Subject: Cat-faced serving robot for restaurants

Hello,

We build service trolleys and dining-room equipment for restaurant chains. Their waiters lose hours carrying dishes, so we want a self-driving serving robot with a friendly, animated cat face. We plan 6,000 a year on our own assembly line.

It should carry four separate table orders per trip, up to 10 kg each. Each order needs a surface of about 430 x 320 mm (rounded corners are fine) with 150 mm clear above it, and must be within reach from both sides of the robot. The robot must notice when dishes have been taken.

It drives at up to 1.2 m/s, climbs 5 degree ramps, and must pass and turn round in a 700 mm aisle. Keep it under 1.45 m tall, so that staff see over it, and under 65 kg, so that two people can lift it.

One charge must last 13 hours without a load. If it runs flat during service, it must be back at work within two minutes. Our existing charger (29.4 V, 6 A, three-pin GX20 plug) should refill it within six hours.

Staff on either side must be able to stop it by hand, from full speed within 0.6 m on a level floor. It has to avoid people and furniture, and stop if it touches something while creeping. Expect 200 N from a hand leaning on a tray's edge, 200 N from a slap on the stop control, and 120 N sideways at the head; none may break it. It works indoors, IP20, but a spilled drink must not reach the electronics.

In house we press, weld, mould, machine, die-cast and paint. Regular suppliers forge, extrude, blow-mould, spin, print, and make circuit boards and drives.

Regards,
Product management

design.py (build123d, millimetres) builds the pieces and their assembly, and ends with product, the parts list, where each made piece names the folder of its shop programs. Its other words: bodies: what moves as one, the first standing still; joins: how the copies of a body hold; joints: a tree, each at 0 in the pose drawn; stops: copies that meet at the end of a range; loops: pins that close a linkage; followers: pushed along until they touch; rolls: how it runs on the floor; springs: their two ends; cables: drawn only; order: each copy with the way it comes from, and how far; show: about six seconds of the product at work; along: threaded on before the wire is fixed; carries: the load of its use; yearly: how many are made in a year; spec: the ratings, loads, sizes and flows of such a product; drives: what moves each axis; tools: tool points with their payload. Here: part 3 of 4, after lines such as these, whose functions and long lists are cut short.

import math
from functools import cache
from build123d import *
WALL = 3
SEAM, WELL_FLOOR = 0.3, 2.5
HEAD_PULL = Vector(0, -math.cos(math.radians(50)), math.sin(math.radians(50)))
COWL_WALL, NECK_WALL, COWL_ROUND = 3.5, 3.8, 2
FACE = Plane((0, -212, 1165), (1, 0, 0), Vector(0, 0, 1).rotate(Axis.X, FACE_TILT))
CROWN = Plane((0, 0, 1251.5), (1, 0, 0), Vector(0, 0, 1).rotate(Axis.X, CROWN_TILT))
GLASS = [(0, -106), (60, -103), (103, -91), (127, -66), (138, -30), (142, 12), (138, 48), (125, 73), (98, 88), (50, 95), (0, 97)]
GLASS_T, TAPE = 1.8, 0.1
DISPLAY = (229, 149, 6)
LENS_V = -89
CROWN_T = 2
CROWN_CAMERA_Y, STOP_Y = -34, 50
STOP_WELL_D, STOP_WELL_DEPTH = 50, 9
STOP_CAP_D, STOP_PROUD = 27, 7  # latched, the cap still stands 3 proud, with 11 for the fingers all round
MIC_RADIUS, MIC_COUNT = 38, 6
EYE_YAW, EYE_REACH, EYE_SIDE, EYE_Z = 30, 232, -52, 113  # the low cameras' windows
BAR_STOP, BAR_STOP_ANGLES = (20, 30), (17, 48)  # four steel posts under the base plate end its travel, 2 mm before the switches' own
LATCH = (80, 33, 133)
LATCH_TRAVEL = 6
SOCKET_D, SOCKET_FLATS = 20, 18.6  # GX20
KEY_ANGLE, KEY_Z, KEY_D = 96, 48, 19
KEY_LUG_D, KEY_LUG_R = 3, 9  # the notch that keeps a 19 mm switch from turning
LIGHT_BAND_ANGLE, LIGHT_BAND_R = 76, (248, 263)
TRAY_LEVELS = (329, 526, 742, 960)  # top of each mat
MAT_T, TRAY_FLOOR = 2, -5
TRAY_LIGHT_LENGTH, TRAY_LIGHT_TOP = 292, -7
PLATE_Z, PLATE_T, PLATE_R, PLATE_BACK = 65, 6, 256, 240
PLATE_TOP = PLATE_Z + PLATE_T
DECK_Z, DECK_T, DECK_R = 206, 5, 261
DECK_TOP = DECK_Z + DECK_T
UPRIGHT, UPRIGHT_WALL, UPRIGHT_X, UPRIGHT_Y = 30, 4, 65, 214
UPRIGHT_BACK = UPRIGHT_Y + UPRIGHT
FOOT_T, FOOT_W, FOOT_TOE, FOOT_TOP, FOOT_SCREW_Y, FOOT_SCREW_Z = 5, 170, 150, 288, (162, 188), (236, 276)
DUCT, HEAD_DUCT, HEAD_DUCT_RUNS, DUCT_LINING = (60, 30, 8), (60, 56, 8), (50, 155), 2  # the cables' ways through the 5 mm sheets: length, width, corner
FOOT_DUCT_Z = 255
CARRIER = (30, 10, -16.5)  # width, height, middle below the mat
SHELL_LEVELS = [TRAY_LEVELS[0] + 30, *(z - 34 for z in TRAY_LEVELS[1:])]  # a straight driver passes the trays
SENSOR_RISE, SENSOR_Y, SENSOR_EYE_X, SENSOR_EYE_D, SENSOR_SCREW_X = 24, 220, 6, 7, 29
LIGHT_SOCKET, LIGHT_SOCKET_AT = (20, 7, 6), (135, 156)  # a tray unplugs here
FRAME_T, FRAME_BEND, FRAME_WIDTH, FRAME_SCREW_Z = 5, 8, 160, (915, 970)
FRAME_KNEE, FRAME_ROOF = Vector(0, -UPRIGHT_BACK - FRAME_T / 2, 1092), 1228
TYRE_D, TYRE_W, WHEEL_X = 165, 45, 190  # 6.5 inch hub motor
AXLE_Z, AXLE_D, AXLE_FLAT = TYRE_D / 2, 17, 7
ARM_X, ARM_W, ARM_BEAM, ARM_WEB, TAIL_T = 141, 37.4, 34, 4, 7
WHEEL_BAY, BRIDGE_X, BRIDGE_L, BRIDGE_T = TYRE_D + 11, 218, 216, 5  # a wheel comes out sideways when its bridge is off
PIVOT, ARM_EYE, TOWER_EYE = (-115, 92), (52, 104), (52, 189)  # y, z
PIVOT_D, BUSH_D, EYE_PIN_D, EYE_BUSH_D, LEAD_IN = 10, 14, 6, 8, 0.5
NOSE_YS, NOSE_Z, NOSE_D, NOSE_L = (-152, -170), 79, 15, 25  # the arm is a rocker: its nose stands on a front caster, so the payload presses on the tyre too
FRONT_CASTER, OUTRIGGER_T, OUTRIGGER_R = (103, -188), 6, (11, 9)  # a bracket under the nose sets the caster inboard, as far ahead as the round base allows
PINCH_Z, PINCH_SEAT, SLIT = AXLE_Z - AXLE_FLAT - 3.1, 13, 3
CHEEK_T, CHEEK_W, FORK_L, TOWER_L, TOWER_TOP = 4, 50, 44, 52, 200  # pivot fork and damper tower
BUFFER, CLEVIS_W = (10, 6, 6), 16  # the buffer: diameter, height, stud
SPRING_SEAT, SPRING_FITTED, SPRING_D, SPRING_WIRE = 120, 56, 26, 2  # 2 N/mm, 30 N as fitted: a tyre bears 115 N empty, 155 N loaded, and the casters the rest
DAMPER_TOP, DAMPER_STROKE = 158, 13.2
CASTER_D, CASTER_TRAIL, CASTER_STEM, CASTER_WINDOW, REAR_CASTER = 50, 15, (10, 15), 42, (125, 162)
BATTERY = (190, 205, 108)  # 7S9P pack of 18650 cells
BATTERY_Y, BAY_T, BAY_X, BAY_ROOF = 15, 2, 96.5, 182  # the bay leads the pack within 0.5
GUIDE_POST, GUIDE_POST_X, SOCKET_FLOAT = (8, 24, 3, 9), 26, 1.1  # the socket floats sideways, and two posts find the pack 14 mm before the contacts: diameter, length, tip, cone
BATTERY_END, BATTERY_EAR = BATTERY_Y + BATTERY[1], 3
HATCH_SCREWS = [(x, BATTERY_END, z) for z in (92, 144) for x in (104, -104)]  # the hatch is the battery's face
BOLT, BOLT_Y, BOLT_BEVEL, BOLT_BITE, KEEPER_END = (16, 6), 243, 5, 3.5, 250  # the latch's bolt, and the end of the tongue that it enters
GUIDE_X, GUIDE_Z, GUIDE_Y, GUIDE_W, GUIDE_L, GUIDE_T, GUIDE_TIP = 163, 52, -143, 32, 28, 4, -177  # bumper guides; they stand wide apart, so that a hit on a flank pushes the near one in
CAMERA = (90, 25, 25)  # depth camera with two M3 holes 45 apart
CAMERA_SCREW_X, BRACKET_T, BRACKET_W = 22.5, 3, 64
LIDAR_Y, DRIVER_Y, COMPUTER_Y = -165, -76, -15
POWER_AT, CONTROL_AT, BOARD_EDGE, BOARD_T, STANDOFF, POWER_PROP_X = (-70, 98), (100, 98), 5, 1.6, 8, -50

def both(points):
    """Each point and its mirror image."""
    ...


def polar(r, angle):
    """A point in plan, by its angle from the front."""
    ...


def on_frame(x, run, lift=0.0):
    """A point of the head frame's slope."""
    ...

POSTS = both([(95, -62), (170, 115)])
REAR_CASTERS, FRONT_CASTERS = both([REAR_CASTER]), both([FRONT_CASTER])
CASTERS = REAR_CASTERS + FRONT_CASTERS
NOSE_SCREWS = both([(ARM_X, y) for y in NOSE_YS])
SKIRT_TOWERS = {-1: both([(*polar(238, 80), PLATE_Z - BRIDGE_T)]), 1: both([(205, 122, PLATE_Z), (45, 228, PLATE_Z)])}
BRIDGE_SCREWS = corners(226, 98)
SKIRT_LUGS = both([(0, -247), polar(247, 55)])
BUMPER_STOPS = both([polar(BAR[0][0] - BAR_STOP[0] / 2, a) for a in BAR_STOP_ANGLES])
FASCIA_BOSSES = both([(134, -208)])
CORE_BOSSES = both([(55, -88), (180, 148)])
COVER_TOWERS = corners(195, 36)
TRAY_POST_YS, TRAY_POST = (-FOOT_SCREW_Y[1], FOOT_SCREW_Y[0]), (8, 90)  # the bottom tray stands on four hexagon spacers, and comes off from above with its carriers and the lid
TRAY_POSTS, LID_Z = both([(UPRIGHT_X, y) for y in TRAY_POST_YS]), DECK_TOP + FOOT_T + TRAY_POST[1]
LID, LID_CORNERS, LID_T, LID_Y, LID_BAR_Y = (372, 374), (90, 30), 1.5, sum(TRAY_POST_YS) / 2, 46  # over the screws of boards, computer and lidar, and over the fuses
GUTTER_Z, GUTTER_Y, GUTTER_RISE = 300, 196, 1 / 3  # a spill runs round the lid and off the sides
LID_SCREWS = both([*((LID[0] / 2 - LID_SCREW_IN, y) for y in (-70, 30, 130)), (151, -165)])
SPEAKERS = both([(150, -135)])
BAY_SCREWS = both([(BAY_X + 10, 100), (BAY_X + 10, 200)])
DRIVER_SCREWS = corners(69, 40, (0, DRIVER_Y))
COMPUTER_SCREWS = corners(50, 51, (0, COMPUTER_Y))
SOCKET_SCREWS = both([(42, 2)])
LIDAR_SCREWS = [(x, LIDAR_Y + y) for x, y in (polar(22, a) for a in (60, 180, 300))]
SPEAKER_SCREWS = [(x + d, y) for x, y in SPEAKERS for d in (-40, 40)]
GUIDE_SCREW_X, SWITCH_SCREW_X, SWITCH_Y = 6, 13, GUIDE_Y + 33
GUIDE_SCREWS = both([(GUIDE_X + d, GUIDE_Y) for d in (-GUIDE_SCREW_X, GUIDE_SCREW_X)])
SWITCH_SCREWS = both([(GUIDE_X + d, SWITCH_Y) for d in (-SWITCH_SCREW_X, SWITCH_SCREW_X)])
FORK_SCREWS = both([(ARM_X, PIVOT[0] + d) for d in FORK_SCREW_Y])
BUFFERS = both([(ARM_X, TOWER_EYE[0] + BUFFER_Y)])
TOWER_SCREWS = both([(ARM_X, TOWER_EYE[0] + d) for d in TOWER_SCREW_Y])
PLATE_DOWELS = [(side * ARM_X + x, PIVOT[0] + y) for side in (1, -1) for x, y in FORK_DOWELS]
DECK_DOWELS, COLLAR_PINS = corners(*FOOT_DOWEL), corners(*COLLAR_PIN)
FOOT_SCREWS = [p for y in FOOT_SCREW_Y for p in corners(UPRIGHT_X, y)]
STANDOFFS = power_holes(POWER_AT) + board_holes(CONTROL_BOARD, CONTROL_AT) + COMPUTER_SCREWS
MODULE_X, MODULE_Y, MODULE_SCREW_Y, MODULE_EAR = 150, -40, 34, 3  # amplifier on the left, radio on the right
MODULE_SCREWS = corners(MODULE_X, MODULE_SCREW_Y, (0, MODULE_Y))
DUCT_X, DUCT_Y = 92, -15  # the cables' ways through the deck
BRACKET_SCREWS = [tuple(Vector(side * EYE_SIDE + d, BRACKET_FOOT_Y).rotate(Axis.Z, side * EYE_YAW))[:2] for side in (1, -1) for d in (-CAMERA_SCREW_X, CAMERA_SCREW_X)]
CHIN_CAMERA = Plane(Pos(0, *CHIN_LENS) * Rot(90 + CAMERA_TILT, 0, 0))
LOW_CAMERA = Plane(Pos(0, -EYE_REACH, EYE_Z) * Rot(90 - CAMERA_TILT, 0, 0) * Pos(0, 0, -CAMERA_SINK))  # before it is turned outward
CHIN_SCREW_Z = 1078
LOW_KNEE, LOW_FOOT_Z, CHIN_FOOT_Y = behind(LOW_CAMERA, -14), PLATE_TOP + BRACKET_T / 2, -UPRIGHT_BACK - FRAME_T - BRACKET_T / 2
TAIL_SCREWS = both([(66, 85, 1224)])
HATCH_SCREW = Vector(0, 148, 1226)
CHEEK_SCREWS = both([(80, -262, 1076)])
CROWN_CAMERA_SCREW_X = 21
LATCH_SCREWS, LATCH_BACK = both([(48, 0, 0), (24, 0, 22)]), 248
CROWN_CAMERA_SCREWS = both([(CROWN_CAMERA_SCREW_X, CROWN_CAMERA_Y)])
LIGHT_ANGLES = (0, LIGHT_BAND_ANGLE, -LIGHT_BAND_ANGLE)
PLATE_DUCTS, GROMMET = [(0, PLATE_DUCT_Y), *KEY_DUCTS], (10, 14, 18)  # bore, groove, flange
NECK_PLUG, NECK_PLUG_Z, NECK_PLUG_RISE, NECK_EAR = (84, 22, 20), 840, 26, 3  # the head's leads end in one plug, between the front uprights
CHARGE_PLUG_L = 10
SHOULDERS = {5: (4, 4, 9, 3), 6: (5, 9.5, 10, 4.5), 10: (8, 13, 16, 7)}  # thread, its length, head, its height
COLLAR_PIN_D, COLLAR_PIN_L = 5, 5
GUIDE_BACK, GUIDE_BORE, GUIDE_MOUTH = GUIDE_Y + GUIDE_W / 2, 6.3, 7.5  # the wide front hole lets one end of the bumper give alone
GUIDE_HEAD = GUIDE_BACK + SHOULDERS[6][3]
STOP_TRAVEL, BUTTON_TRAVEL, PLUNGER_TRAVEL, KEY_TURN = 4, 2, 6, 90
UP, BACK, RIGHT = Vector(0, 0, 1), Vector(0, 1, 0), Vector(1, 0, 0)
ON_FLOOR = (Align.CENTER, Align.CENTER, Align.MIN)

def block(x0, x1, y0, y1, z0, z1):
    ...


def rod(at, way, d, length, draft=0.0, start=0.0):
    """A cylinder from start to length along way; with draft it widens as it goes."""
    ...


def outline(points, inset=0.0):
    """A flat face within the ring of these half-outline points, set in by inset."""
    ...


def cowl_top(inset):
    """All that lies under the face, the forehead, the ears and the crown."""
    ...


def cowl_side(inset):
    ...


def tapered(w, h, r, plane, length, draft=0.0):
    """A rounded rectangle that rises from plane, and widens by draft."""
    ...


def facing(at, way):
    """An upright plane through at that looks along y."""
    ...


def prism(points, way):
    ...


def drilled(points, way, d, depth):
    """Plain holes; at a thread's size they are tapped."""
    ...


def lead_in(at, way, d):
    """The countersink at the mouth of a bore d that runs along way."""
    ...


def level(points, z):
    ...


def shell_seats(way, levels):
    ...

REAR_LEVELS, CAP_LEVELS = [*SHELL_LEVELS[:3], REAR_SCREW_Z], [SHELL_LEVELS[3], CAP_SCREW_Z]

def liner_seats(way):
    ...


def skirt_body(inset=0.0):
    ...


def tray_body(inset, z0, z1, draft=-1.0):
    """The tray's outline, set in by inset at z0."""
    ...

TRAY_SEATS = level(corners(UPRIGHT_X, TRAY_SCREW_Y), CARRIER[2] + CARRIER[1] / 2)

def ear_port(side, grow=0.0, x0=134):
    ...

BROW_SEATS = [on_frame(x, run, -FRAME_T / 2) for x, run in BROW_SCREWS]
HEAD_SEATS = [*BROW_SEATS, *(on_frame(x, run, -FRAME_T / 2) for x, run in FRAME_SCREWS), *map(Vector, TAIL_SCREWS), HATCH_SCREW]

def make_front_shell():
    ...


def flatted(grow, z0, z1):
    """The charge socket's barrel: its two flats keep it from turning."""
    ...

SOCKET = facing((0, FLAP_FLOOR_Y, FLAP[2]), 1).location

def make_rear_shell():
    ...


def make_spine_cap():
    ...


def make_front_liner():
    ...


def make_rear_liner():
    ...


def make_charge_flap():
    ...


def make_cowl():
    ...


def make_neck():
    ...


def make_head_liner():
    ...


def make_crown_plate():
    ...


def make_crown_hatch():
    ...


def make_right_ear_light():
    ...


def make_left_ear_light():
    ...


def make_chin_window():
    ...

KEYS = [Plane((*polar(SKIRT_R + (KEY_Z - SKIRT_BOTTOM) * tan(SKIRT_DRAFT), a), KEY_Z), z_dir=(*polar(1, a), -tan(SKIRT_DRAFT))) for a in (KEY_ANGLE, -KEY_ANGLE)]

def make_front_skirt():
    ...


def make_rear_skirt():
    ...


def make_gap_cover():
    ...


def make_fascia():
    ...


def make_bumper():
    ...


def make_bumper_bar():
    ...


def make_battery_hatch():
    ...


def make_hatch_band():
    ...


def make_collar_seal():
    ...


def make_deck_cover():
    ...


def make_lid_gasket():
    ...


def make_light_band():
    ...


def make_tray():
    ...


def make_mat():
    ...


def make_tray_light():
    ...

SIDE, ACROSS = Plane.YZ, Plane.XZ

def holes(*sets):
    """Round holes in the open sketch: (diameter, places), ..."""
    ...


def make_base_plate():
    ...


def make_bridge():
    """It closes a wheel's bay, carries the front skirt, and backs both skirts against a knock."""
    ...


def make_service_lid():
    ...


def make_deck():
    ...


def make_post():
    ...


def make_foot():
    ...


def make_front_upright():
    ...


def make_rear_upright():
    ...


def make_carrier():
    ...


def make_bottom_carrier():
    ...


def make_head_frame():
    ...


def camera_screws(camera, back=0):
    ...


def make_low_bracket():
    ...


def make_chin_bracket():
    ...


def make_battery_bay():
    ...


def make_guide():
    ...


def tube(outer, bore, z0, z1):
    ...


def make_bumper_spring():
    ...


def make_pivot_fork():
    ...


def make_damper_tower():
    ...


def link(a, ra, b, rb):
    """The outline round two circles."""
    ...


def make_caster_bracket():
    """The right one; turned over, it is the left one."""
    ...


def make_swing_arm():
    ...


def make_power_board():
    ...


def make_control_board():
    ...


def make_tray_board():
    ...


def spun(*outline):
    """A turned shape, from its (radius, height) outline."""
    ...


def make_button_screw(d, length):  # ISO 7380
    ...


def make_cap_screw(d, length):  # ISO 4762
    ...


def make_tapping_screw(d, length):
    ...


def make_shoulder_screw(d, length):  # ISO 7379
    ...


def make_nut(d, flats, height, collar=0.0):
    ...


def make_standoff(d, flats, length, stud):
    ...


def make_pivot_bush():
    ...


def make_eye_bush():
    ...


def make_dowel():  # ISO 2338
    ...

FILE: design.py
def make_buffer():
    r, h, stud = BUFFER[0] / 2, *BUFFER[1:]
    return spun((0, h), (r - 2.5, h), (r, h - 2.5), (r, 0), (2, 0), (2, -stud), (0, -stud))


# ---------------------------------------------------------------- hub motor: z runs outward along the axle, -y is down
SHELL_R, MAGNET_R, STATOR_R, CORE_R, STACK, HUB = 64, 58, 55, 34, 24, TYRE_W / 2
SLOTS, POLES, COVER_SCREWS = 27, 30, 6
YOKE_T, COLLAR_D = 3.5, 21  # the steel ring behind the magnets, and the ring that stops the axle in its clamp
HALL_R, HALL_PITCH, CODE_R, CODE_GAP = 31, 32, 25, 0.8  # the Hall sensors stand 120 electrical degrees apart
SENSOR_H, SENSOR_FACE = 2, -STACK / 2 - 3.6
BEARING, BEARING_Z = (17, 35, 10), 14  # 6003-2RS
AXLE_END, AXLE_SHOULDER = ARM_X - ARM_W / 2 - WHEEL_X, ARM_X + ARM_W / 2 - WHEEL_X


def make_motor_axle():
    r = AXLE_D / 2 - 0.01
    with BuildPart() as axle:
        add(spun((4, AXLE_END), (r - 0.5, AXLE_END), (r, AXLE_END + 0.5), (r, -9), (11, -9), (11, -2),
                 (CORE_R - 3, -2), (CORE_R - 3, -STACK / 2), (CORE_R, -STACK / 2), (CORE_R, STACK / 2), (CORE_R - 3, STACK / 2), (CORE_R - 3, 2), (11, 2), (11, 9), (r, 9), (r, 19), (0, 19), (0, -4), (4, -4)))
        add(block(-10, 10, -12, -AXLE_FLAT, AXLE_END, AXLE_SHOULDER), mode=Mode.SUBTRACT)
        add(rod((0, 0, -6.5), BACK, 4.5, 12), mode=Mode.SUBTRACT)  # the lead comes out of the hollow axle
        with PolarLocations(21, 6):
            Hole(6)
    return axle.part


def make_motor_collar():
    """It is pressed onto the axle once the cover, with its bearing and seal, is on."""
    return tube(COLLAR_D, AXLE_D - 0.04, AXLE_SHOULDER, -HUB - 1)


def make_motor_stator():
    with BuildPart() as stator:
        with BuildSketch():
            Circle(CORE_R + 5)
            Circle(CORE_R, mode=Mode.SUBTRACT)
            with PolarLocations(45, SLOTS):
                Rectangle(16, 4.4)
            with PolarLocations(STATOR_R - 1.2, SLOTS):
                Rectangle(2, 10)
        extrude(amount=STACK / 2, both=True)
    return stator.part


def make_motor_windings():
    with BuildPart() as windings:
        with BuildSketch(Plane.YZ.offset(CORE_R + 6)) as turn:
            RectangleRounded(9, STACK + 9, 3)
            Rectangle(4.4, STACK, mode=Mode.SUBTRACT)
        coil = extrude(amount=12, mode=Mode.PRIVATE)
        add([coil.rotate(Axis.Z, k * 360 / SLOTS) for k in range(SLOTS)])
        add(tube(2 * CORE_R + 15, 2 * CORE_R + 8, -STACK / 2 - 3.5, -STACK / 2 - 1))  # the links between the coils
    return windings.part


def make_motor_encoder():
    with BuildPart() as encoder:
        add(tube(2 * CORE_R, 42, SENSOR_FACE + SENSOR_H, -STACK / 2))
        with BuildSketch(Plane.XY.offset(SENSOR_FACE)):
            with PolarLocations(HALL_R, 3, 0, 3 * HALL_PITCH):  # three Hall sensors
                Rectangle(5, 6)
            with PolarLocations(CODE_R, 1, 3 * HALL_PITCH):  # the encoder's head
                Rectangle(5, 6)
        extrude(amount=SENSOR_H)
    return encoder.part


def make_motor_code_ring():
    """A magnet ring on the cover's hub: its outer track has the rotor's poles, for the Hall sensors, and its inner one 64, for the encoder."""
    return tube(2 * CORE_R, BEARING[1] + 6, 4 - HUB, SENSOR_FACE - CODE_GAP)


def make_motor_magnets():
    with BuildPart() as magnets:
        with BuildSketch():
            Circle(MAGNET_R)
            Circle(STATOR_R + 0.5, mode=Mode.SUBTRACT)
            with PolarLocations(STATOR_R + 1, POLES):
                Rectangle(3, 1, mode=Mode.SUBTRACT)
        extrude(amount=STACK / 2, both=True)
    return magnets.part


def make_motor_yoke():
    """It carries the magnets' flux from pole to pole; the shell is cast round it."""
    return tube(2 * (MAGNET_R + YOKE_T), 2 * MAGNET_R, -STACK / 2, STACK / 2)


def cover_screws():
    return [polar(SHELL_R - 3, a * 360 / COVER_SCREWS) for a in range(COVER_SCREWS)]


def make_motor_shell():
    seat, yoke = BEARING[1] / 2, make_motor_yoke()
    with BuildPart() as shell:
        add(spun((0, HUB), (SHELL_R - 2, HUB), (SHELL_R, HUB - 2), (SHELL_R, 4 - HUB), (MAGNET_R, 4 - HUB), (MAGNET_R, HUB - 4), (seat + 4, HUB - 4), (seat + 4, 9), (seat, 9), (seat, 19), (14, 19), (14, 20), (0, 20)))
        add(yoke, mode=Mode.SUBTRACT)
        add(drilled(level(cover_screws(), 4 - HUB), UP, 3, HUB - 4 - STACK / 2), mode=Mode.SUBTRACT)
    return shell.part


def make_motor_cover():
    seat = BEARING[1] / 2
    with BuildPart() as cover:
        add(spun((14, -HUB), (SHELL_R, -HUB), (SHELL_R, 4 - HUB), (seat + 3, 4 - HUB), (seat + 3, -9), (seat, -9), (seat, -19), (14, -19)))
        add(drilled(level(cover_screws(), -HUB), UP, 3.4, 5) + drilled(level(cover_screws(), -HUB), UP, 6.4, 2), mode=Mode.SUBTRACT)
    return cover.part


def make_motor_bearing():
    bore, outer, half = BEARING[0] / 2 + 0.02, BEARING[1] / 2, BEARING[2] / 2
    face = [(bore, half), (11.4, half), (11.4, half - 0.6), (14.6, half - 0.6), (14.6, half), (outer, half)]
    return spun(*face, *((r, -z) for r, z in face[::-1]))


def make_motor_seal():
    return spun((14, -HUB), (14, -19.3), (13, -19.3), (13, -21.5), (11, -21.5), (8.25, -19.5), (8.25, -20.5), (10.5, -HUB))


def make_tyre():
    with BuildPart() as tyre:
        add(tube(TYRE_D, 2 * SHELL_R, -HUB, HUB))
        fillet(tyre.edges().filter_by(GeomType.CIRCLE).group_by(SortBy.RADIUS)[-1], 9)
        add([tube(TYRE_D + 2, TYRE_D - 3, z - 1, z + 1) for z in (-7, 7)], mode=Mode.SUBTRACT)
    return tyre.part


# ---------------------------------------------------------------- coil-over damper and casters
def make_damper():
    eye = ARM_EYE[1]
    with BuildPart() as body:
        with BuildSketch(SIDE):
            add(link((0, eye), 8, (0, eye + 7), 8))
            add(holes((EYE_PIN_D, [(0, eye)])), mode=Mode.SUBTRACT)
        extrude(amount=CLEVIS_W / 2, both=True)
        add(block(-TAIL_T / 2 - 0.2, TAIL_T / 2 + 0.2, -10, 10, eye - 10, eye + 10), mode=Mode.SUBTRACT)
        add([rod((0, 0, SPRING_SEAT - 3), UP, SPRING_D + 2, 3), rod((0, 0, SPRING_SEAT), UP, 16, DAMPER_TOP - SPRING_SEAT)])
        add(rod((0, 0, DAMPER_TOP), -UP, 6.1, 34), mode=Mode.SUBTRACT)
    return body.part


def make_damper_rod():
    seat = SPRING_SEAT + SPRING_FITTED
    with BuildPart() as piston:
        add(spun((0, DAMPER_TOP - 18), (3, DAMPER_TOP - 18), (3, DAMPER_TOP + DAMPER_STROKE), (6, DAMPER_TOP + DAMPER_STROKE), (8, seat), (SPRING_D / 2 + 1, seat), (SPRING_D / 2 + 1, seat + 3), (4, seat + 3), (4, TOWER_EYE[1]), (0, TOWER_EYE[1])))
        add(rod((0.4 - CHEEK_W / 2 + CHEEK_T, 0, TOWER_EYE[1]), RIGHT, 10, CHEEK_W - 2 * CHEEK_T - 0.8))
        add(rod((-CHEEK_W, 0, TOWER_EYE[1]), RIGHT, EYE_PIN_D + 0.04, 2 * CHEEK_W), mode=Mode.SUBTRACT)
    return piston.part


def make_damper_spring():
    return tube(SPRING_D, SPRING_D - 2 * SPRING_WIRE, 0, SPRING_FITTED)


def make_caster_stem():
    d, length = CASTER_STEM
    with BuildPart() as stem:
        with BuildSketch(Plane.XY.offset(PLATE_Z)):
            RegularPolygon(9.5, 6, major_radius=False)
        extrude(amount=-4)
        add(rod((0, 0, PLATE_Z), UP, d, length))
        add(spun((0, 61), (17, 61), (17, 57), (5, 57), (5, 53.9), (8, 53.9), (8, 52), (0, 52)))  # ball race and king pin
    return stem.part


def make_caster_fork():
    axle = (CASTER_TRAIL, CASTER_D / 2)
    with BuildPart() as fork:
        with BuildSketch(SIDE):
            Polygon((-12, 55), (-10, 46), (axle[0] - 4, axle[1] - 6), (axle[0] + 6, axle[1] - 4), (axle[0] + 6, axle[1] + 6), (12, 55), align=None)
        extrude(amount=13, both=True)
        add(block(-10.5, 10.5, -30, 40, 0, 56), mode=Mode.SUBTRACT)
        add([tube(36, 10.1, 54, 56.95), rod((-13, *axle), RIGHT, 6, 26)])
    return fork.part


def make_caster_wheel():
    with BuildPart() as wheel:
        add(tube(CASTER_D, 6.1, -10.4, 10.4))
        fillet(wheel.edges().filter_by(GeomType.CIRCLE).group_by(SortBy.RADIUS)[-1], 4)
    return wheel.part


# ---------------------------------------------------------------- supply, computers and sensors in the base
def case(size, r=3, z=0, at=(0, 0)):
    return tapered(size[0], size[1], r, Plane((*at, z)), size[2])


def make_battery():
    with BuildPart() as pack:
        add(case(BATTERY, 4, at=(0, BATTERY[1] / 2)))
        add(tapered(2 * HATCH_SCREWS[0][0] + 14, 70, 5, facing((0, BATTERY[1], (HATCH_SCREWS[0][2] + HATCH_SCREWS[2][2]) / 2 - PLATE_TOP), -1), BATTERY_EAR))
        add(drilled([Vector(p) - Vector(0, BATTERY_Y, PLATE_TOP) for p in HATCH_SCREWS], -BACK, 5, BATTERY_EAR + 1), mode=Mode.SUBTRACT)
        for places, d, depth in ((BATTERY_PINS, 4, 11), ((GUIDE_POST_X, -GUIDE_POST_X), GUIDE_POST[0] + 0.2, GUIDE_POST[1] + 2)):
            add([rod((x, 0, CONTACT_Z), BACK, d, depth) + lead_in((x, 0, CONTACT_Z), BACK, d) for x in places], mode=Mode.SUBTRACT)
    return pack.part


BATTERY_PINS, CONTACT_Z = (-14, -5, 5, 14), 18  # two for plus, two for minus; they lie low, so the pack mates one way only


def make_battery_socket():
    with BuildPart() as socket:
        add([block(-33, 33, -11, BATTERY_Y, 0, 30), case((2 * SOCKET_SCREWS[0][0] + 18, 20, COLLAR_PIN_L - 0.3), at=(0, SOCKET_SCREWS[0][1]))])
        for places, (d, length, tip, cone) in ((BATTERY_PINS, (3.95, 10, 2, 1.5)), ((GUIDE_POST_X, -GUIDE_POST_X), GUIDE_POST)):
            pin = spun((0, 0), (d / 2, 0), (d / 2, length - cone), (tip / 2, length), (0, length))
            add([facing((x, BATTERY_Y, CONTACT_Z), 1).location * pin for x in places])
        with BuildSketch():
            with Locations(SOCKET_SCREWS):
                SlotCenterToCenter(2 * SOCKET_FLOAT - 0.2, COLLAR_PIN_D + 0.2)
        extrude(amount=COLLAR_PIN_L, mode=Mode.SUBTRACT)
    return socket.part


def make_motor_driver():
    with BuildPart() as driver:
        add([case((150, 97, 3)), case((124, 97, 25))])
        with Locations((0, 0, 28)):
            with GridLocations(10, 1, 12, 1):  # fins
                Box(2, 90, 6)
        add([block(s * 68 - 6, s * 68 + 6, -28, 28, 3, 20) for s in (1, -1)])  # plugs for supply, motors, encoders and CAN
        add(drilled([(x, y - DRIVER_Y, 0) for x, y in DRIVER_SCREWS], UP, 4.5, 4), mode=Mode.SUBTRACT)
    return driver.part


def make_computer():
    with BuildPart() as computer:
        add([case((110, 112, BOARD_T)), case((54, 54, 8), 2)])
        with Locations((0, 0, 14)):
            with GridLocations(1, 5.2, 1, 11):  # heat sink
                Box(54, 1.6, 12)
        add([block(-42, 42, s * 47 - 9, s * 47 + 9, BOARD_T, 17) for s in (1, -1)])  # USB, display, serial and supply sockets
        add(drilled([(x, y - COMPUTER_Y, 0) for x, y in COMPUTER_SCREWS], UP, 3.2, 3), mode=Mode.SUBTRACT)
    return computer.part


def make_fan():
    with BuildPart() as fan:
        with BuildSketch(Plane.XY.offset(20)):
            RectangleRounded(50, 50, 4)
            Circle(23.5, mode=Mode.SUBTRACT)
            Circle(11)
            with PolarLocations(17, 7):
                Rectangle(16, 4, rotation=25)
        extrude(amount=10)
    return fan.part


def make_module():
    """The case of the amplifier and of the radio."""
    with BuildPart() as module:
        add([case((44, 56, 18)), case((14, 2 * MODULE_SCREW_Y + 10, MODULE_EAR))])
        add(drilled([(0, y, 0) for y in (MODULE_SCREW_Y, -MODULE_SCREW_Y)], UP, 3.4, 4), mode=Mode.SUBTRACT)
    return module.part


def make_grommet():
    bore, groove, flange = GROMMET
    return spun((bore / 2, -2), (groove / 2 - 0.5, -2), (groove / 2 + 0.8, 0), (groove / 2, 0), (groove / 2, PLATE_T), (flange / 2, PLATE_T), (flange / 2, PLATE_T + 2), (bore / 2, PLATE_T + 2))


def make_edge_grommet(size):
    """It lines a window in 5 mm sheet."""
    ring = lambda grow, z0, z1: tapered(size[0] + 2 * grow, size[1] + 2 * grow, size[2] + grow, Plane.XY.offset(z0), z1 - z0)
    with BuildPart() as grommet:
        add([ring(0.8, -1.5, 0), ring(0, 0, DECK_T), ring(2, DECK_T, DECK_T + 1.5)])
        add(ring(-DUCT_LINING, -2, DECK_T + 2), mode=Mode.SUBTRACT)
    return grommet.part


def make_antenna():
    with BuildPart() as foil:
        Box(14, 60, 0.8, align=(Align.CENTER, Align.CENTER, Align.MAX))
    return foil.part


def make_speaker():
    with BuildPart() as box:
        add([case((68, 48, 32), 8), case((92, 14, 2))])
        add(spun((0, 9), (6, 9), (20, 0), (0, 0)), mode=Mode.SUBTRACT)  # cone
        add(drilled([(x - SPEAKERS[0][0], 0, 0) for x, y in SPEAKER_SCREWS[:2]], UP, 4.5, 3), mode=Mode.SUBTRACT)
    return box.part


def make_lidar():
    with BuildPart() as lidar:
        add(spun((0, 0), (35, 0), (35, -16), (33, -17), (31, -39), (29, -41), (0, -41)))
        add(drilled([(x, y - LIDAR_Y, 0) for x, y in LIDAR_SCREWS], -UP, 3, 6), mode=Mode.SUBTRACT)
    return lidar.part


LENS_X, LENS_D = (-20, 0, 20), 9


def make_depth_camera():
    """It looks along z from z = 0."""
    with BuildPart() as camera:
        add(tapered(*CAMERA[:2], 11, Plane.XY, -CAMERA[2]))
        add([rod((x, 0, 0), -UP, LENS_D, 1) for x in LENS_X] + [rod((LENS_X[0] / 2, y, 0), -UP, 3, 0.5) for y in (3, -3)], mode=Mode.SUBTRACT)
        add(drilled([(x, 0, -CAMERA[2]) for x in (CAMERA_SCREW_X, -CAMERA_SCREW_X)], UP, 3, 4), mode=Mode.SUBTRACT)
    return camera.part


def make_lens_ring():
    r = LENS_D / 2
    return spun((2, -1), (r, -1), (r, 0.3), (r - 0.8, 0.3), (2, -0.7))


def make_bumper_switch():
    with BuildPart() as switch:
        add([block(-8, 8, -5, 22, GUIDE_Z - 7, PLATE_Z), case((2 * SWITCH_SCREW_X + 10, 10, 3), z=PLATE_Z - 3)])
        add(rod((0, -5, GUIDE_Z), BACK, 5.1, 6 + PLUNGER_TRAVEL), mode=Mode.SUBTRACT)
        add(drilled(level(both([(SWITCH_SCREW_X, 0)]), PLATE_Z), -UP, 4.5, 4), mode=Mode.SUBTRACT)
    return switch.part


def make_switch_plunger():
    with BuildPart() as plunger:
        add(rod((0, GUIDE_HEAD - SWITCH_Y, GUIDE_Z), BACK, 5, SWITCH_Y - GUIDE_HEAD + 1))
    return plunger.part


def make_base_led():
    """A flexible strip that lies round the underside of the deck."""
    with BuildPart() as strip:
        add(Solid.revolve(Face.make_rect(8, 1.5, facing((255.5, 0, DECK_Z - 0.75), 1)).rotate(Axis.Z, -90 - LIGHT_BAND_ANGLE / 2 + 4), LIGHT_BAND_ANGLE - 8, Axis.Z))
    return strip.part


def make_tray_led():
    with BuildPart() as strip:
        add(tray_body(4, TRAY_LIGHT_TOP - 2, TRAY_LIGHT_TOP, 0))
        add([tray_body(7.5, -20, 0, 0), block(-300, 0, -300, 300, -20, 0)], mode=Mode.SUBTRACT)
        Box(600, TRAY_LIGHT_LENGTH - 8, 40, mode=Mode.INTERSECT)
    return strip.part


# ---------------------------------------------------------------- switches, socket and latch: the panel's face is z = 0
def make_panel_switch():  # 19 mm panel hole with a notch
    r = KEY_D / 2
    with BuildPart() as switch:
        add(spun((0, -24), (r - 1, -24), (r - 1, -14), (r, -14), (r, 0), (11, 0), (11, 1), (10, 2), (7, 2), (7, -6), (0, -6)))
        add(rod((KEY_LUG_R, 0, 0), -UP, KEY_LUG_D - 0.2, WALL - 0.3))
    return switch.part


def make_key_barrel():
    with BuildPart() as barrel:
        add(rod((0, 0, -6), UP, 13.9, 8))
        Box(1.8, 7, 12, mode=Mode.SUBTRACT, align=ON_FLOOR)
    return barrel.part


def make_power_button():
    return spun((0, -6 + BUTTON_TRAVEL), (6.95, -6 + BUTTON_TRAVEL), (6.95, 1.5), (6.4, 2), (0, 2))

def make_charge_socket():  # GX20, three pins
    r = SOCKET_D / 2
    with BuildPart() as socket:
        add([flatted(0, -12, 0), spun((0, 0), (r + 2, 0), (r + 2, 1.5), (r, 1.5), (r, 8), (0, 8))])
        add(rod((0, 0, -2), UP, SOCKET_D - 4.5, 11), mode=Mode.SUBTRACT)
        add([rod((*polar(4, a), -2), UP, 2.5, 7) for a in (0, 120, 240)])
    return socket.part


def make_charge_plug():
    """It is pushed onto the tabs at the back of the charge socket."""
    return spun((0, -12), (8, -12), (8, -9 - CHARGE_PLUG_L), (5, -12 - CHARGE_PLUG_L), (0, -12 - CHARGE_PLUG_L))


def make_neck_socket():
    """y = 0 is the outer wall of the uprights."""
    w, depth, h = NECK_PLUG
    with BuildPart() as socket:
        add([block(-w / 2, w / 2, 0, depth, -h / 2, h / 2), tapered(2 * UPRIGHT_X + 14, 14, 3, facing((0, 0, 0), -1), NECK_EAR)])
        add(neck_plug_body(0.1), mode=Mode.SUBTRACT)
        add(drilled(both([(UPRIGHT_X, 0, 0)]), -BACK, 4.5, NECK_EAR + 1), mode=Mode.SUBTRACT)
    return socket.part


def neck_plug_body(grow=0.0):
    """Two cut corners key it."""
    x, y = NECK_PLUG[0] / 2 - 2 + grow, NECK_PLUG[1] - 2 + grow
    return prism([(s * a, b, 0) for s in (1, -1) for a, b in ((x, 2 - grow), (x, y - 4), (x - 4, y))[::s]], UP * NECK_PLUG_RISE)


def make_neck_plug():
    with BuildPart() as plug:
        add(neck_plug_body())
    return plug.part


def make_light_socket():
    """A two-pole plug and socket in a tray light's lead."""
    with BuildPart() as socket:
        Box(*LIGHT_SOCKET, align=(Align.CENTER, Align.CENTER, Align.MAX))
    return socket.part


def make_stop_switch():  # 22 mm panel hole
    return spun((0, -25), (10, -25), (10, -12), (11, -12), (11, 0), (21, 0), (21, 1), (15, 1.5), (14, 3), (7.05, 3), (7.05, -10), (0, -10))


def make_stop_cap():
    under, top, r = 3 + STOP_TRAVEL, STOP_WELL_DEPTH + STOP_PROUD, STOP_CAP_D / 2
    with BuildPart() as cap:
        add(spun((0, -4), (7, -4), (7, under), (r, under), (r, top), (0, top)))
        fillet(cap.edges().sort_by(Axis.Z)[-1], 2.5)
    return cap.part


BOLT_FACES = [BOLT_Y - LATCH_BACK + s * BOLT[1] / 2 for s in (-1, 1)]


def make_latch():
    """A flush slide latch; y = 0 is the back of its flange, z = 0 its middle."""
    face, (y0, y1) = 266 - LATCH_BACK, BOLT_FACES
    with BuildPart() as housing:
        add(tapered(LATCH[0] - 0.4, LATCH[1] - 0.4, 6.8, facing((0, 0, 0), 1), face) & Pos(0, -LATCH_BACK, -LATCH[2]) * skirt_body())
        add([tapered(2 * x + 10, 12 + z, 3, facing((0, 0, z / 2), 1), 2.5) for x, y, z in LATCH_SCREWS[::2]])
        add(block(-14, 14, y0 - 3, 0, -16, 44))
        add(tapered(LATCH[0] - 6, LATCH[1] - 6, 4, facing((0, 4, 0), 1), face), mode=Mode.SUBTRACT)
        add([block(-BOLT[0] / 2 - 0.1, BOLT[0] / 2 + 0.1, y0 - 0.1, y1 + 0.1, -5 - LATCH_TRAVEL, 50), block(-6.1, 6.1, -2, 5, -2 - LATCH_TRAVEL, 8)], mode=Mode.SUBTRACT)
        add(drilled(LATCH_SCREWS, BACK, 3.2, 3), mode=Mode.SUBTRACT)
    return housing.part


def make_latch_slider():
    top, (y0, y1) = BAY_ROOF - BAY_T / 2 + BOLT_BITE - LATCH[2], BOLT_FACES
    with BuildPart() as slider:
        # the bevel starts 1.5 under the keeper, which presses the bolt down as the pack goes home
        add(prism([(-BOLT[0] / 2, y, z) for y, z in ((y0, -5), (y1, -5), (y1, top), (y0 + BOLT_BEVEL, top), (y0, top - BOLT_BEVEL))], RIGHT * BOLT[0]))
        add([block(-6, 6, y1, 5, -2, 8), tapered(LATCH[0] - 8, 20, 3, facing((0, 4.1, 3), 1), 4), block(-30, 30, 8, 13, -6, -2)])
    return slider.part


# ---------------------------------------------------------------- glass, display, cameras and sensors of the head
def make_face_glass():
    with BuildPart() as glass:
        extrude(outline(GLASS), amount=GLASS_T, dir=-UP)
        with Locations((0, LENS_V)):
            Hole(4.6)
    return glass.part


def make_display():
    with BuildPart() as display:
        add(tapered(*DISPLAY[:2], 1.5, Plane.XY.offset(-GLASS_T), -DISPLAY[2]))
        add(block(-20, 20, -48, -38, -GLASS_T - DISPLAY[2] - 3, -GLASS_T - DISPLAY[2]))  # socket
    return display.part


TOUCH_X, TOUCH_V = 44, -62


def make_touch_controller():
    """The touch sensor's flex tail runs round the display's edge to a USB controller on its back."""
    back, edge = -GLASS_T - DISPLAY[2], -DISPLAY[1] / 2
    with BuildPart() as controller:
        add([block(TOUCH_X - 12, TOUCH_X + 12, edge - 0.3, edge, back - 0.3, -GLASS_T), block(TOUCH_X - 12, TOUCH_X + 12, edge, TOUCH_V, back - 0.3, back)])
        add([case((36, 18, -1), 1, back, (TOUCH_X, TOUCH_V)), case((8, 6, -3), 0.5, back, (TOUCH_X - 12, TOUCH_V + 5))])
    return controller.part


def make_face_camera():
    with BuildPart() as camera:
        add([tapered(13, 13, 1, Plane.XY.offset(-GLASS_T), -7), rod((0, 0, -GLASS_T), UP, 9, GLASS_T)])
        add(spun((0, -1.2), (1.8, -1.2), (3.6, 0), (0, 0)), mode=Mode.SUBTRACT)
    return camera.part


def make_crown_camera():
    with BuildPart() as camera:
        add([case((32, 32, 12)), case((2 * CROWN_CAMERA_SCREW_X + 9, 10, 2))])
        add(spun((0, 12), (7.3, 12), (7.3, 27.5), (5, 27.5), (4, 26), (2, 26.7), (0, 26.7)))
        add(drilled(level(both([(CROWN_CAMERA_SCREW_X, 0)]), 0), UP, 3.4, 3), mode=Mode.SUBTRACT)
    return camera.part


def make_microphones():
    with BuildPart() as array:
        add(tube(90, 60, -BOARD_T, 0))
        with PolarLocations(MIC_RADIUS, MIC_COUNT, 30):
            Box(3, 4, 1.1, align=ON_FLOOR)
    return array.part


def make_touch_pad():
    with BuildPart() as pad:
        add(block(-50, 50, -134, -96, 1200, 1300))
        add(cowl_top(COWL_WALL + TAPE), mode=Mode.INTERSECT)
        add(cowl_top(COWL_WALL + 0.9), mode=Mode.SUBTRACT)
    return pad.part


def make_ear_led(side):
    with BuildPart() as led:
        add(ear_port(side))
        add(cowl_side(1.85), mode=Mode.INTERSECT)
    return led.part


# ---------------------------------------------------------------- where the copies stand
def seat(point, way=UP):
    """The place of a screw or nut that bears at point, with its head toward way."""
    return Plane(point, z_dir=way).location


def seats(points, z, way=UP):
    return [seat(p, way) for p in level(points, z)]


def tray_side(points):
    """Screws in the bottom of a liner's wells."""
    return [seat(p - BACK * math.copysign(WELL_FLOOR, p.Y), BACK * -math.copysign(1, p.Y)) for p in points]


def head_side(points):
    return [seat(Vector(p) - HEAD_PULL * WELL_FLOOR, -HEAD_PULL) for p in points]


def column_side(levels):
    """Screws inside the uprights: the front ones, then the rear ones."""
    return [seat((x, way * (UPRIGHT_Y + UPRIGHT_WALL), z), BACK * way) for way in (-1, 1) for z in levels for x in (UPRIGHT_X, -UPRIGHT_X)]


SIDES = (1, -1)  # the side at +x, then the other
ABOUT = Rot(0, 0, 180)
ARMS = [Pos(s * ARM_X, 0, 0) for s in SIDES]
MOTORS = [Plane((s * WHEEL_X, 0, AXLE_Z), BACK * s, RIGHT * s).location for s in SIDES]
TRAYS = [Pos(0, 0, z) for z in TRAY_LEVELS]
LOW_BRACKETS = [Rot(0, 0, s * EYE_YAW) * Pos(s * EYE_SIDE, 0, 0) for s in SIDES]
CAMERAS = [*(at * LOW_CAMERA.location for at in LOW_BRACKETS), CHIN_CAMERA.location]
STOP = CROWN.location * Pos(0, STOP_Y, -STOP_WELL_DEPTH)
LATCH_AT = Pos(0, LATCH_BACK, LATCH[2])
BOARD_Z = DECK_TOP + STANDOFF
TRAY_BOARDS = [facing((0, SENSOR_Y + BOARD_T, z + SENSOR_RISE), -1).location for z in TRAY_LEVELS]
ANTENNAS = both([(222, 0, GUTTER_Z - WALL)])
DUCTS = [*(Pos(s * DUCT_X, DUCT_Y, DECK_Z) * Rot(0, 0, 90) for s in SIDES), *(facing((0, way * UPRIGHT_Y, FOOT_DUCT_Z), -way).location for way in (-1, 1))]
PINS = [(PIVOT, PIVOT_D, CHEEK_W), (TOWER_EYE, EYE_PIN_D, CHEEK_W), (ARM_EYE, EYE_PIN_D, CLEVIS_W)]


def pin_seats(k, way):
    """The inner (-1) or outer (1) end of a suspension pin, on each side."""
    return [seat((s * (ARM_X + way * PINS[k][2] / 2), *PINS[k][0]), RIGHT * s * way) for s in SIDES]


def placed(places, piece):
    return [at * piece for at in places]


if __name__ == "__main__":
    assembly = Compound(children=[
        Pos() * make_base_plate(),  # Base plate-1
        *placed(seats(PLATE_DUCTS, PLATE_Z), make_grommet()),  # Grommet
        *placed([Pos(), ABOUT], make_bridge()),  # Bridge
        *placed(seats(BRIDGE_SCREWS, PLATE_Z - BRIDGE_T, -UP), make_button_screw(4, 10)),  # Bridge screw
        *placed([Pos(p) for p in level(POSTS, PLATE_TOP)], make_post()),  # Post
        *placed(seats(POSTS, PLATE_Z, -UP) + seats(POSTS, DECK_TOP), make_cap_screw(6, 16)),  # Post screw
        Pos() * make_deck(),  # Deck-1
        *placed([Pos(p) for p in level(PLATE_DOWELS, PLATE_Z) + level(DECK_DOWELS, DECK_Z)], make_dowel()),  # Dowel
        *placed([Pos(s * ARM_X, PIVOT[0], 0) for s in SIDES], make_pivot_fork()),  # Pivot fork
        *placed(seats(FORK_SCREWS, PLATE_TOP + CHEEK_T), make_button_screw(5, 10)),  # Fork screw
        *placed(seats(TOWER_SCREWS, PLATE_Z, -UP), make_button_screw(4, 10)),  # Tower screw
        *placed([Pos(s * ARM_X, TOWER_EYE[0], 0) for s in SIDES], make_damper_tower()),  # Damper tower
        *placed(seats(BUFFERS, PLATE_TOP + CHEEK_T), make_buffer()),  # Droop buffer
        *placed(ARMS, make_swing_arm()),  # Swing arm
        *placed([at * seat((s * ARM_W / 2, *PIVOT), RIGHT * s) for at in ARMS for s in SIDES], make_pivot_bush()),  # Pivot bush
        *placed([at * seat((0, *ARM_EYE), RIGHT) for at in ARMS], make_eye_bush()),  # Eye bush
        *placed([at * seat((0, -PINCH_SEAT, PINCH_Z), -BACK) for at in ARMS], make_cap_screw(6, 25)),  # Pinch screw
        *placed(pin_seats(0, -1), make_shoulder_screw(PIVOT_D, CHEEK_W)),  # Pivot bolt
        *placed(pin_seats(0, 1), make_nut(8, 13, 6.8, 2.4)),  # Pivot nut
        *placed(pin_seats(1, -1), make_shoulder_screw(EYE_PIN_D, CHEEK_W)),  # Tower bolt
        *placed(pin_seats(2, -1), make_shoulder_screw(EYE_PIN_D, CLEVIS_W)),  # Clevis bolt
        *placed(pin_seats(1, 1) + pin_seats(2, 1), make_nut(5, 8, 4.7, 1.5)),  # Damper nut
        *placed([Pos(s * ARM_X, ARM_EYE[0], 0) for s in SIDES], make_damper()),  # Damper
        *placed([Pos(s * ARM_X, ARM_EYE[0], 0) for s in SIDES], make_damper_rod()),  # Damper rod
        *placed([Pos(s * ARM_X, ARM_EYE[0], SPRING_SEAT) for s in SIDES], make_damper_spring()),  # Damper spring
        *placed(MOTORS, make_motor_axle()),  # Motor axle
        *placed(MOTORS, make_motor_collar()),  # Motor collar
        *placed(MOTORS, make_motor_stator()),  # Motor stator
        *placed(MOTORS, make_motor_windings()),  # Motor windings
        *placed(MOTORS, make_motor_encoder()),  # Motor encoder
        *placed(MOTORS, make_motor_shell()),  # Motor shell
        *placed(MOTORS, make_motor_yoke()),  # Motor yoke
        *placed(MOTORS, make_motor_magnets()),  # Motor magnets
        *placed(MOTORS, make_motor_cover()),  # Motor cover
        *placed(MOTORS, make_motor_code_ring()),  # Motor code ring
        *placed([at * Pos(0, 0, s * BEARING_Z) for at in MOTORS for s in SIDES], make_motor_bearing()),  # Motor bearing
        *placed(MOTORS, make_motor_seal()),  # Motor seal
        *placed([at * hole for at in MOTORS for hole in seats(cover_screws(), 2 - HUB, -UP)], make_button_screw(3, 8)),  # Motor screw
        *placed(MOTORS, make_tyre()),  # Tyre
        *placed([Pos(p) for p in CASTERS], make_caster_stem()),  # Caster stem
        *placed([Pos(p) for p in CASTERS], make_caster_fork()),  # Caster fork
        *placed([seat((x, y + CASTER_TRAIL, CASTER_D / 2), RIGHT) for x, y in CASTERS], make_caster_wheel()),  # Caster wheel
        *placed(seats(REAR_CASTERS, PLATE_TOP), make_nut(CASTER_STEM[0], 16, 5)),  # Caster nut
        *placed([Pos(p) for p in FRONT_CASTERS], tube(18, CASTER_STEM[0] + 0.5, PLATE_Z, NOSE_Z - OUTRIGGER_T)),  # Caster spacer
        *placed([Pos(0, 0, NOSE_Z - OUTRIGGER_T / 2) * Rot(0, a, 0) for a in (0, 180)], make_caster_bracket()),  # Caster bracket
        *placed(seats(NOSE_SCREWS, NOSE_Z + NOSE_L), make_cap_screw(6, 35)),  # Nose screw
        Pos() * make_battery_bay(),  # Battery bay-1
        *placed(seats(BAY_SCREWS, PLATE_TOP + BAY_T), make_button_screw(4, 6)),  # Bay screw
        Pos(0, 0, PLATE_TOP) * make_battery_socket(),  # Battery socket-1
        *placed(seats(SOCKET_SCREWS, PLATE_TOP + COLLAR_PIN_L), make_shoulder_screw(COLLAR_PIN_D, COLLAR_PIN_L)),  # Socket pin
        Pos(0, BATTERY_Y, PLATE_TOP) * make_battery(),  # Battery-1
        Pos(0, DRIVER_Y, PLATE_TOP) * make_motor_driver(),  # Motor driver-1
        *placed(LOW_BRACKETS, make_low_bracket()),  # Low bracket
        *placed(seats(DRIVER_SCREWS + BRACKET_SCREWS, PLATE_TOP + 3), make_button_screw(4, 8)),  # Plate screw
        *placed(CAMERAS, make_depth_camera()),  # Depth camera
        *placed([at * Pos(x, 0, 0) for at in CAMERAS for x in LENS_X], make_lens_ring()),  # Lens ring
        *placed([at * seat(p, -UP) for at in CAMERAS for p in camera_screws(Plane.XY, BRACKET_T)], make_button_screw(3, 6)),  # Camera screw
        *placed([Pos(s * GUIDE_X, GUIDE_Y, 0) for s in SIDES], make_guide()),  # Guide
        *placed([Pos(s * GUIDE_X, SWITCH_Y, 0) for s in SIDES], make_bumper_switch()),  # Bumper switch
        *placed([Pos(s * GUIDE_X, SWITCH_Y, 0) for s in SIDES], make_switch_plunger()),  # Switch plunger
        *placed(seats(GUIDE_SCREWS, PLATE_Z - GUIDE_T, -UP) + seats(SWITCH_SCREWS + SKIRT_LUGS, PLATE_Z - WALL, -UP), make_button_screw(4, 8)),  # Underside screw
        Pos() * make_bumper(),  # Bumper-1
        Pos() * make_bumper_bar(),  # Bumper bar-1
        *placed(seats(BUMPER_STOPS, PLATE_Z - BAR_STOP[1]), tube(BAR_STOP[0], 6.6, 0, BAR_STOP[1])),  # Bumper stop
        *placed(seats(BUMPER_STOPS, PLATE_Z - BAR_STOP[1], -UP), make_cap_screw(6, 40)),  # Bumper stop screw
        *placed([seat((s * GUIDE_X, GUIDE_TIP, GUIDE_Z), BACK) for s in SIDES], tube(6, 5, -10, 0)),  # Bumper insert
        *placed([seat((s * GUIDE_X, GUIDE_TIP, GUIDE_Z), BACK) for s in SIDES], make_bumper_spring()),  # Bumper spring
        *placed([seat((s * GUIDE_X, GUIDE_BACK, GUIDE_Z), BACK) for s in SIDES], make_shoulder_screw(6, GUIDE_BACK - GUIDE_TIP)),  # Bumper bolt
        Pos() * make_fascia(),  # Fascia-1
        *placed(seats(FASCIA_BOSSES, PLATE_Z, -UP) + seats(CORE_BOSSES, DECK_TOP), make_tapping_screw(4.2, 16)),  # Base screw
        Pos() * make_front_skirt(),  # Front skirt-1
        Pos() * make_rear_skirt(),  # Rear skirt-1
        *placed([seat(Vector(p) - UP * WELL_FLOOR, -UP) for p in SKIRT_TOWERS[-1] + SKIRT_TOWERS[1]], make_button_screw(4, 8)),  # Skirt screw
        KEYS[0].location * make_panel_switch(),  # Key switch-1
        KEYS[0].location * make_key_barrel(),  # Key barrel-1
        KEYS[1].location * make_panel_switch(),  # Power switch-1
        KEYS[1].location * make_power_button(),  # Power button-1
        *placed([key.location * seat((0, 0, -WALL - 0.35), -UP) for key in KEYS], make_nut(KEY_D, 22, 3)),  # Switch nut
        Pos() * make_gap_cover(),  # Gap cover-1
        Pos(0, LIDAR_Y, DECK_Z) * make_lidar(),  # Lidar-1
        *placed(seats(LIDAR_SCREWS, DECK_TOP), make_button_screw(3, 10)),  # Lidar screw
        *placed([Rot(0, 0, a) for a in LIGHT_ANGLES], make_base_led()),  # Base LED strip
        *placed([Rot(0, 0, a) for a in LIGHT_ANGLES], make_light_band()),  # Light band
        *placed([ABOUT, Pos()], make_foot()),  # Foot
        *placed(seats([p for p in FOOT_SCREWS if p not in TRAY_POSTS], DECK_TOP + FOOT_T), make_cap_screw(5, 10)),  # Foot screw
        *placed(seats(TRAY_POSTS, DECK_TOP + FOOT_T), make_standoff(5, *TRAY_POST, FOOT_T + DECK_T)),  # Tray post
        *placed(seats(COLLAR_PINS, DECK_TOP + COLLAR_PIN_L), make_shoulder_screw(COLLAR_PIN_D, COLLAR_PIN_L)),  # Collar pin
        *placed(DUCTS, make_edge_grommet(DUCT)),  # Duct grommet
        *placed([Pos(p) for p in level(STANDOFFS, DECK_TOP)], make_standoff(3, 5.5, STANDOFF, DECK_T)),  # Standoff
        Pos(*POWER_AT, BOARD_Z) * make_power_board(),  # Power board-1
        Pos(*CONTROL_AT, BOARD_Z) * make_control_board(),  # Control board-1
        Pos(0, COMPUTER_Y, BOARD_Z) * make_computer(),  # Computer-1
        Pos(0, COMPUTER_Y, BOARD_Z) * make_fan(),  # Fan-1
        Pos(MODULE_X, MODULE_Y, DECK_TOP) * make_module(),  # Radio-1
        Pos(-MODULE_X, MODULE_Y, DECK_TOP) * make_module(),  # Amplifier-1
        *placed(seats(STANDOFFS, BOARD_Z + BOARD_T) + seats(MODULE_SCREWS, DECK_TOP + MODULE_EAR), make_button_screw(3, 6)),  # Board screw
        *placed([Pos(p) for p in level(SPEAKERS, DECK_TOP)], make_speaker()),  # Speaker
        *placed(seats(SPEAKER_SCREWS, DECK_TOP + 2), make_button_screw(4, 6)),  # Speaker screw
        Pos() * make_deck_cover(),  # Deck cover-1
        *placed([Pos(p) for p in ANTENNAS], make_antenna()),  # Antenna
        *placed(seats(COVER_TOWERS, DECK_TOP + WELL_FLOOR), make_button_screw(4, 8)),  # Cover screw
        *placed([Pos(), ABOUT], make_collar_seal()),  # Collar seal
        Pos() * make_lid_gasket(),  # Lid gasket-1
        Pos() * make_service_lid(),  # Service lid-1
        *placed(seats(LID_SCREWS, LID_Z + LID_T), make_tapping_screw(2.9, 9.5)),  # Lid screw
        *placed([TRAYS[0] * Pos(s * UPRIGHT_X, 0, CARRIER[2]) for s in SIDES], make_bottom_carrier()),  # Bottom carrier
        *placed(seats(TRAY_POSTS, LID_Z + LID_T + CARRIER[1]), make_cap_screw(5, 20)),  # Bottom carrier screw
        *placed([Pos(s * UPRIGHT_X, -UPRIGHT_Y, 0) * ABOUT for s in SIDES], make_front_upright()),  # Front upright
        *placed([Pos(s * UPRIGHT_X, UPRIGHT_Y, 0) for s in SIDES], make_rear_upright()),  # Rear upright
        *placed(column_side(FOOT_SCREW_Z), make_cap_screw(5, 10)),  # Upright screw
        *placed([at * Pos(s * UPRIGHT_X, 0, CARRIER[2]) for at in TRAYS[1:] for s in SIDES], make_carrier()),  # Carrier
        *placed(column_side([z + CARRIER[2] for z in TRAY_LEVELS[1:]]), make_cap_screw(5, 16)),  # Carrier screw
        Pos() * make_front_liner(),  # Front liner-1
        Pos() * make_rear_liner(),  # Rear liner-1
        *placed(tray_side(liner_seats(-1) + liner_seats(1)), make_button_screw(4, 8)),  # Liner screw
        *placed(TRAY_BOARDS, make_tray_board()),  # Tray board
        *placed([at * hole for at in TRAY_BOARDS for hole in seats(both([(SENSOR_SCREW_X, 0)]), 0, -UP)], make_tapping_screw(2.9, 9.5)),  # Sensor screw
        Pos() * make_front_shell(),  # Front shell-1
        Pos() * make_rear_shell(),  # Rear shell-1
        Pos() * make_spine_cap(),  # Spine cap-1
        *placed(tray_side(shell_seats(-1, SHELL_LEVELS) + shell_seats(1, REAR_LEVELS + CAP_LEVELS)), make_tapping_screw(4.2, 16)),  # Shell screw
        SOCKET * make_charge_socket(),  # Charge socket-1
        SOCKET * seat((0, 0, -2.5), -UP) * make_nut(SOCKET_D, 24, 3),  # Socket nut-1
        SOCKET * make_charge_plug(),  # Charge plug-1
        Pos() * make_charge_flap(),  # Charge flap-1
        *placed(TRAYS, make_tray()),  # Tray
        *placed([at * seat(p + UP * WELL_FLOOR) for at in TRAYS for p in TRAY_SEATS], make_button_screw(4, 10)),  # Tray screw
        *placed([at * turn for at in TRAYS for turn in (Pos(), ABOUT)], make_tray_led()),  # Tray LED strip
        *placed([at * turn for at in TRAYS for turn in (Pos(), ABOUT)], make_tray_light()),  # Tray light
        *placed([at * Pos(p) for at in TRAYS for p in level(both([LIGHT_SOCKET_AT]), TRAY_FLOOR)], make_light_socket()),  # Light socket
        *placed(TRAYS, make_mat()),  # Mat

        Pos() * make_battery_hatch(),  # Battery hatch-1
        *placed([seat(Vector(p) - BACK * BATTERY_EAR, -BACK) for p in HATCH_SCREWS], make_tapping_screw(4.2, 16)),  # Hatch screw
        Pos() * make_hatch_band(),  # Hatch band-1
        LATCH_AT * make_latch(),  # Latch-1
        LATCH_AT * make_latch_slider(),  # Latch slider-1
        *placed([LATCH_AT * seat(p, -BACK) for p in LATCH_SCREWS], make_tapping_screw(2.9, 9.5)),  # Latch screw
        Pos(0, -UPRIGHT_BACK, NECK_PLUG_Z) * make_neck_socket(),  # Neck socket-1
        Pos(0, -UPRIGHT_BACK, NECK_PLUG_Z) * make_neck_plug(),  # Neck plug-1
        *placed([seat(p, -BACK) for p in both([(UPRIGHT_X, -UPRIGHT_BACK - NECK_EAR, NECK_PLUG_Z)])], make_button_screw(4, 8)),  # Neck socket screw
        Pos() * make_head_frame(),  # Head frame-1
        *placed([seat(p, -BACK) for p in both([(UPRIGHT_X, -UPRIGHT_BACK - FRAME_T, z) for z in FRAME_SCREW_Z])], make_button_screw(4, 10)),  # Frame screw
        *placed([Plane(on_frame(0, run, FRAME_T / 2), RIGHT, -HEAD_PULL).location for run in HEAD_DUCT_RUNS], make_edge_grommet(HEAD_DUCT)),  # Head grommet
        Pos() * make_chin_bracket(),  # Chin bracket-1
        *placed([seat(p, -BACK) for p in both([(CAMERA_SCREW_X, CHIN_FOOT_Y - BRACKET_T / 2, CHIN_SCREW_Z)])], make_button_screw(4, 8)),  # Chin screw
        Pos(0, CROWN_CAMERA_Y, FRAME_ROOF + FRAME_T / 2) * make_crown_camera(),  # Crown camera-1
        *placed(seats(CROWN_CAMERA_SCREWS, FRAME_ROOF + FRAME_T / 2 + 2), make_button_screw(3, 6)),  # Crown screw
        Pos() * make_cowl(),  # Cowl-1
        Pos() * make_neck(),  # Neck-1
        Pos() * make_chin_window(),  # Chin window-1
        Pos() * make_head_liner(),  # Head liner-1
        *placed(head_side([*CHEEK_SCREWS, *TAIL_SCREWS, HATCH_SCREW]), make_tapping_screw(4.2, 13)),  # Head screw
        *placed(head_side(BROW_SEATS), make_button_screw(4, 12)),  # Brow screw
        *placed([seat(p + HEAD_PULL * FRAME_T, -HEAD_PULL) for p in BROW_SEATS], tube(5, 4, -8, 0)),  # Brow insert
        *placed(head_side(HEAD_SEATS[2:4]), make_button_screw(4, 8)),  # Head liner screw
        FACE.location * make_face_glass(),  # Face glass-1
        FACE.location * make_display(),  # Display-1
        FACE.location * make_touch_controller(),  # Touch controller-1
        FACE.location * Pos(0, LENS_V, 0) * make_face_camera(),  # Face camera-1
        Pos() * make_touch_pad(),  # Touch pad-1
        Pos() * make_right_ear_light(),  # Right ear light-1
        Pos() * make_left_ear_light(),  # Left ear light-1
        Pos() * make_ear_led(1),  # Right ear LED-1
        Pos() * make_ear_led(-1),  # Left ear LED-1
        CROWN.location * make_crown_plate(),  # Crown plate-1
        CROWN.location * Pos(0, CROWN_CAMERA_Y, 0) * make_microphones(),  # Microphones-1
        STOP * make_stop_switch(),  # Stop switch-1
        STOP * make_stop_cap(),  # Stop cap-1
        STOP * seat((0, 0, -CROWN_T), -UP) * make_nut(22, 27, 5),  # Stop nut-1
        Pos() * make_crown_hatch(),  # Crown hatch-1
    ])


# ---------------------------------------------------------------- the product
def n(name, *numbers):
    """Copies of a piece, by numbers and ranges (first, last)."""
    return [f"{name}-{k}" for span in numbers for k in (range(span[0], span[1] + 1) if isinstance(span, tuple) else [span])]


def each(k, *names):
    return [f"{name}-{k}" for name in names]


def xyz(p):
    return [round(v, 3) for v in Vector(p)]


def made(name, material, finish, **more):
    return {name: {"folder": name.lower().replace(" ", "_"), "material": material, "finish": finish, **more}}


def bought(unit, name, material, finish, grams, threads=(), **more):
    return {name: {"bought": unit, "material": material, "finish": finish, "grams": grams, **({"threads": list(threads)} if threads else {}), **more}}


def thread(male, d, pitch, a, b):
    return {"male": male, "d": d, "pitch": pitch, "from": xyz(a), "to": xyz(b)}


def shoulder_screw(name, d, length, grams):
    size, end = SHOULDERS[d][:2]
    return bought(f"shoulder screw {'ISO 7379 ' * (d > 5)}{d} x {length} M{size}", name, "alloy steel 42CrMo4", "blackened steel", grams, [thread(True, size, {4: 0.7, 5: 0.8, 8: 1.25}[size], UP * -length, UP * (-length - end))])


WHITE, BLACK, DARK, SLATE, SILVER, LIGHT = "#ecebe6 paint", "#17181a plastic", "#3b3e46 paint", "#646b72 paint", "#7f888e paint", "#dfe6ee plastic"
STEEL, STRONG_STEEL, ALU = "mild steel S235", "structural steel S355", "aluminium 6063-T6"
MOTOR = "6.5 inch brushless hub motor 24 V 250 W, 6.5 N m, with Hall sensors and 4096 count encoder"
DAMPER = "coil-over damper, 85 between eyes, spring 2 N/mm with 30 N preload"
CASTER = "swivel caster 50 mm with 15 offset and stem M10 x 15, polyurethane tread, 400 N"
DEPTH_CAMERA = "stereo depth camera, USB 5 V 2 W"
COMPUTER = "single-board computer 12 V 18 W with heat sink and fan 12 V 1 W"
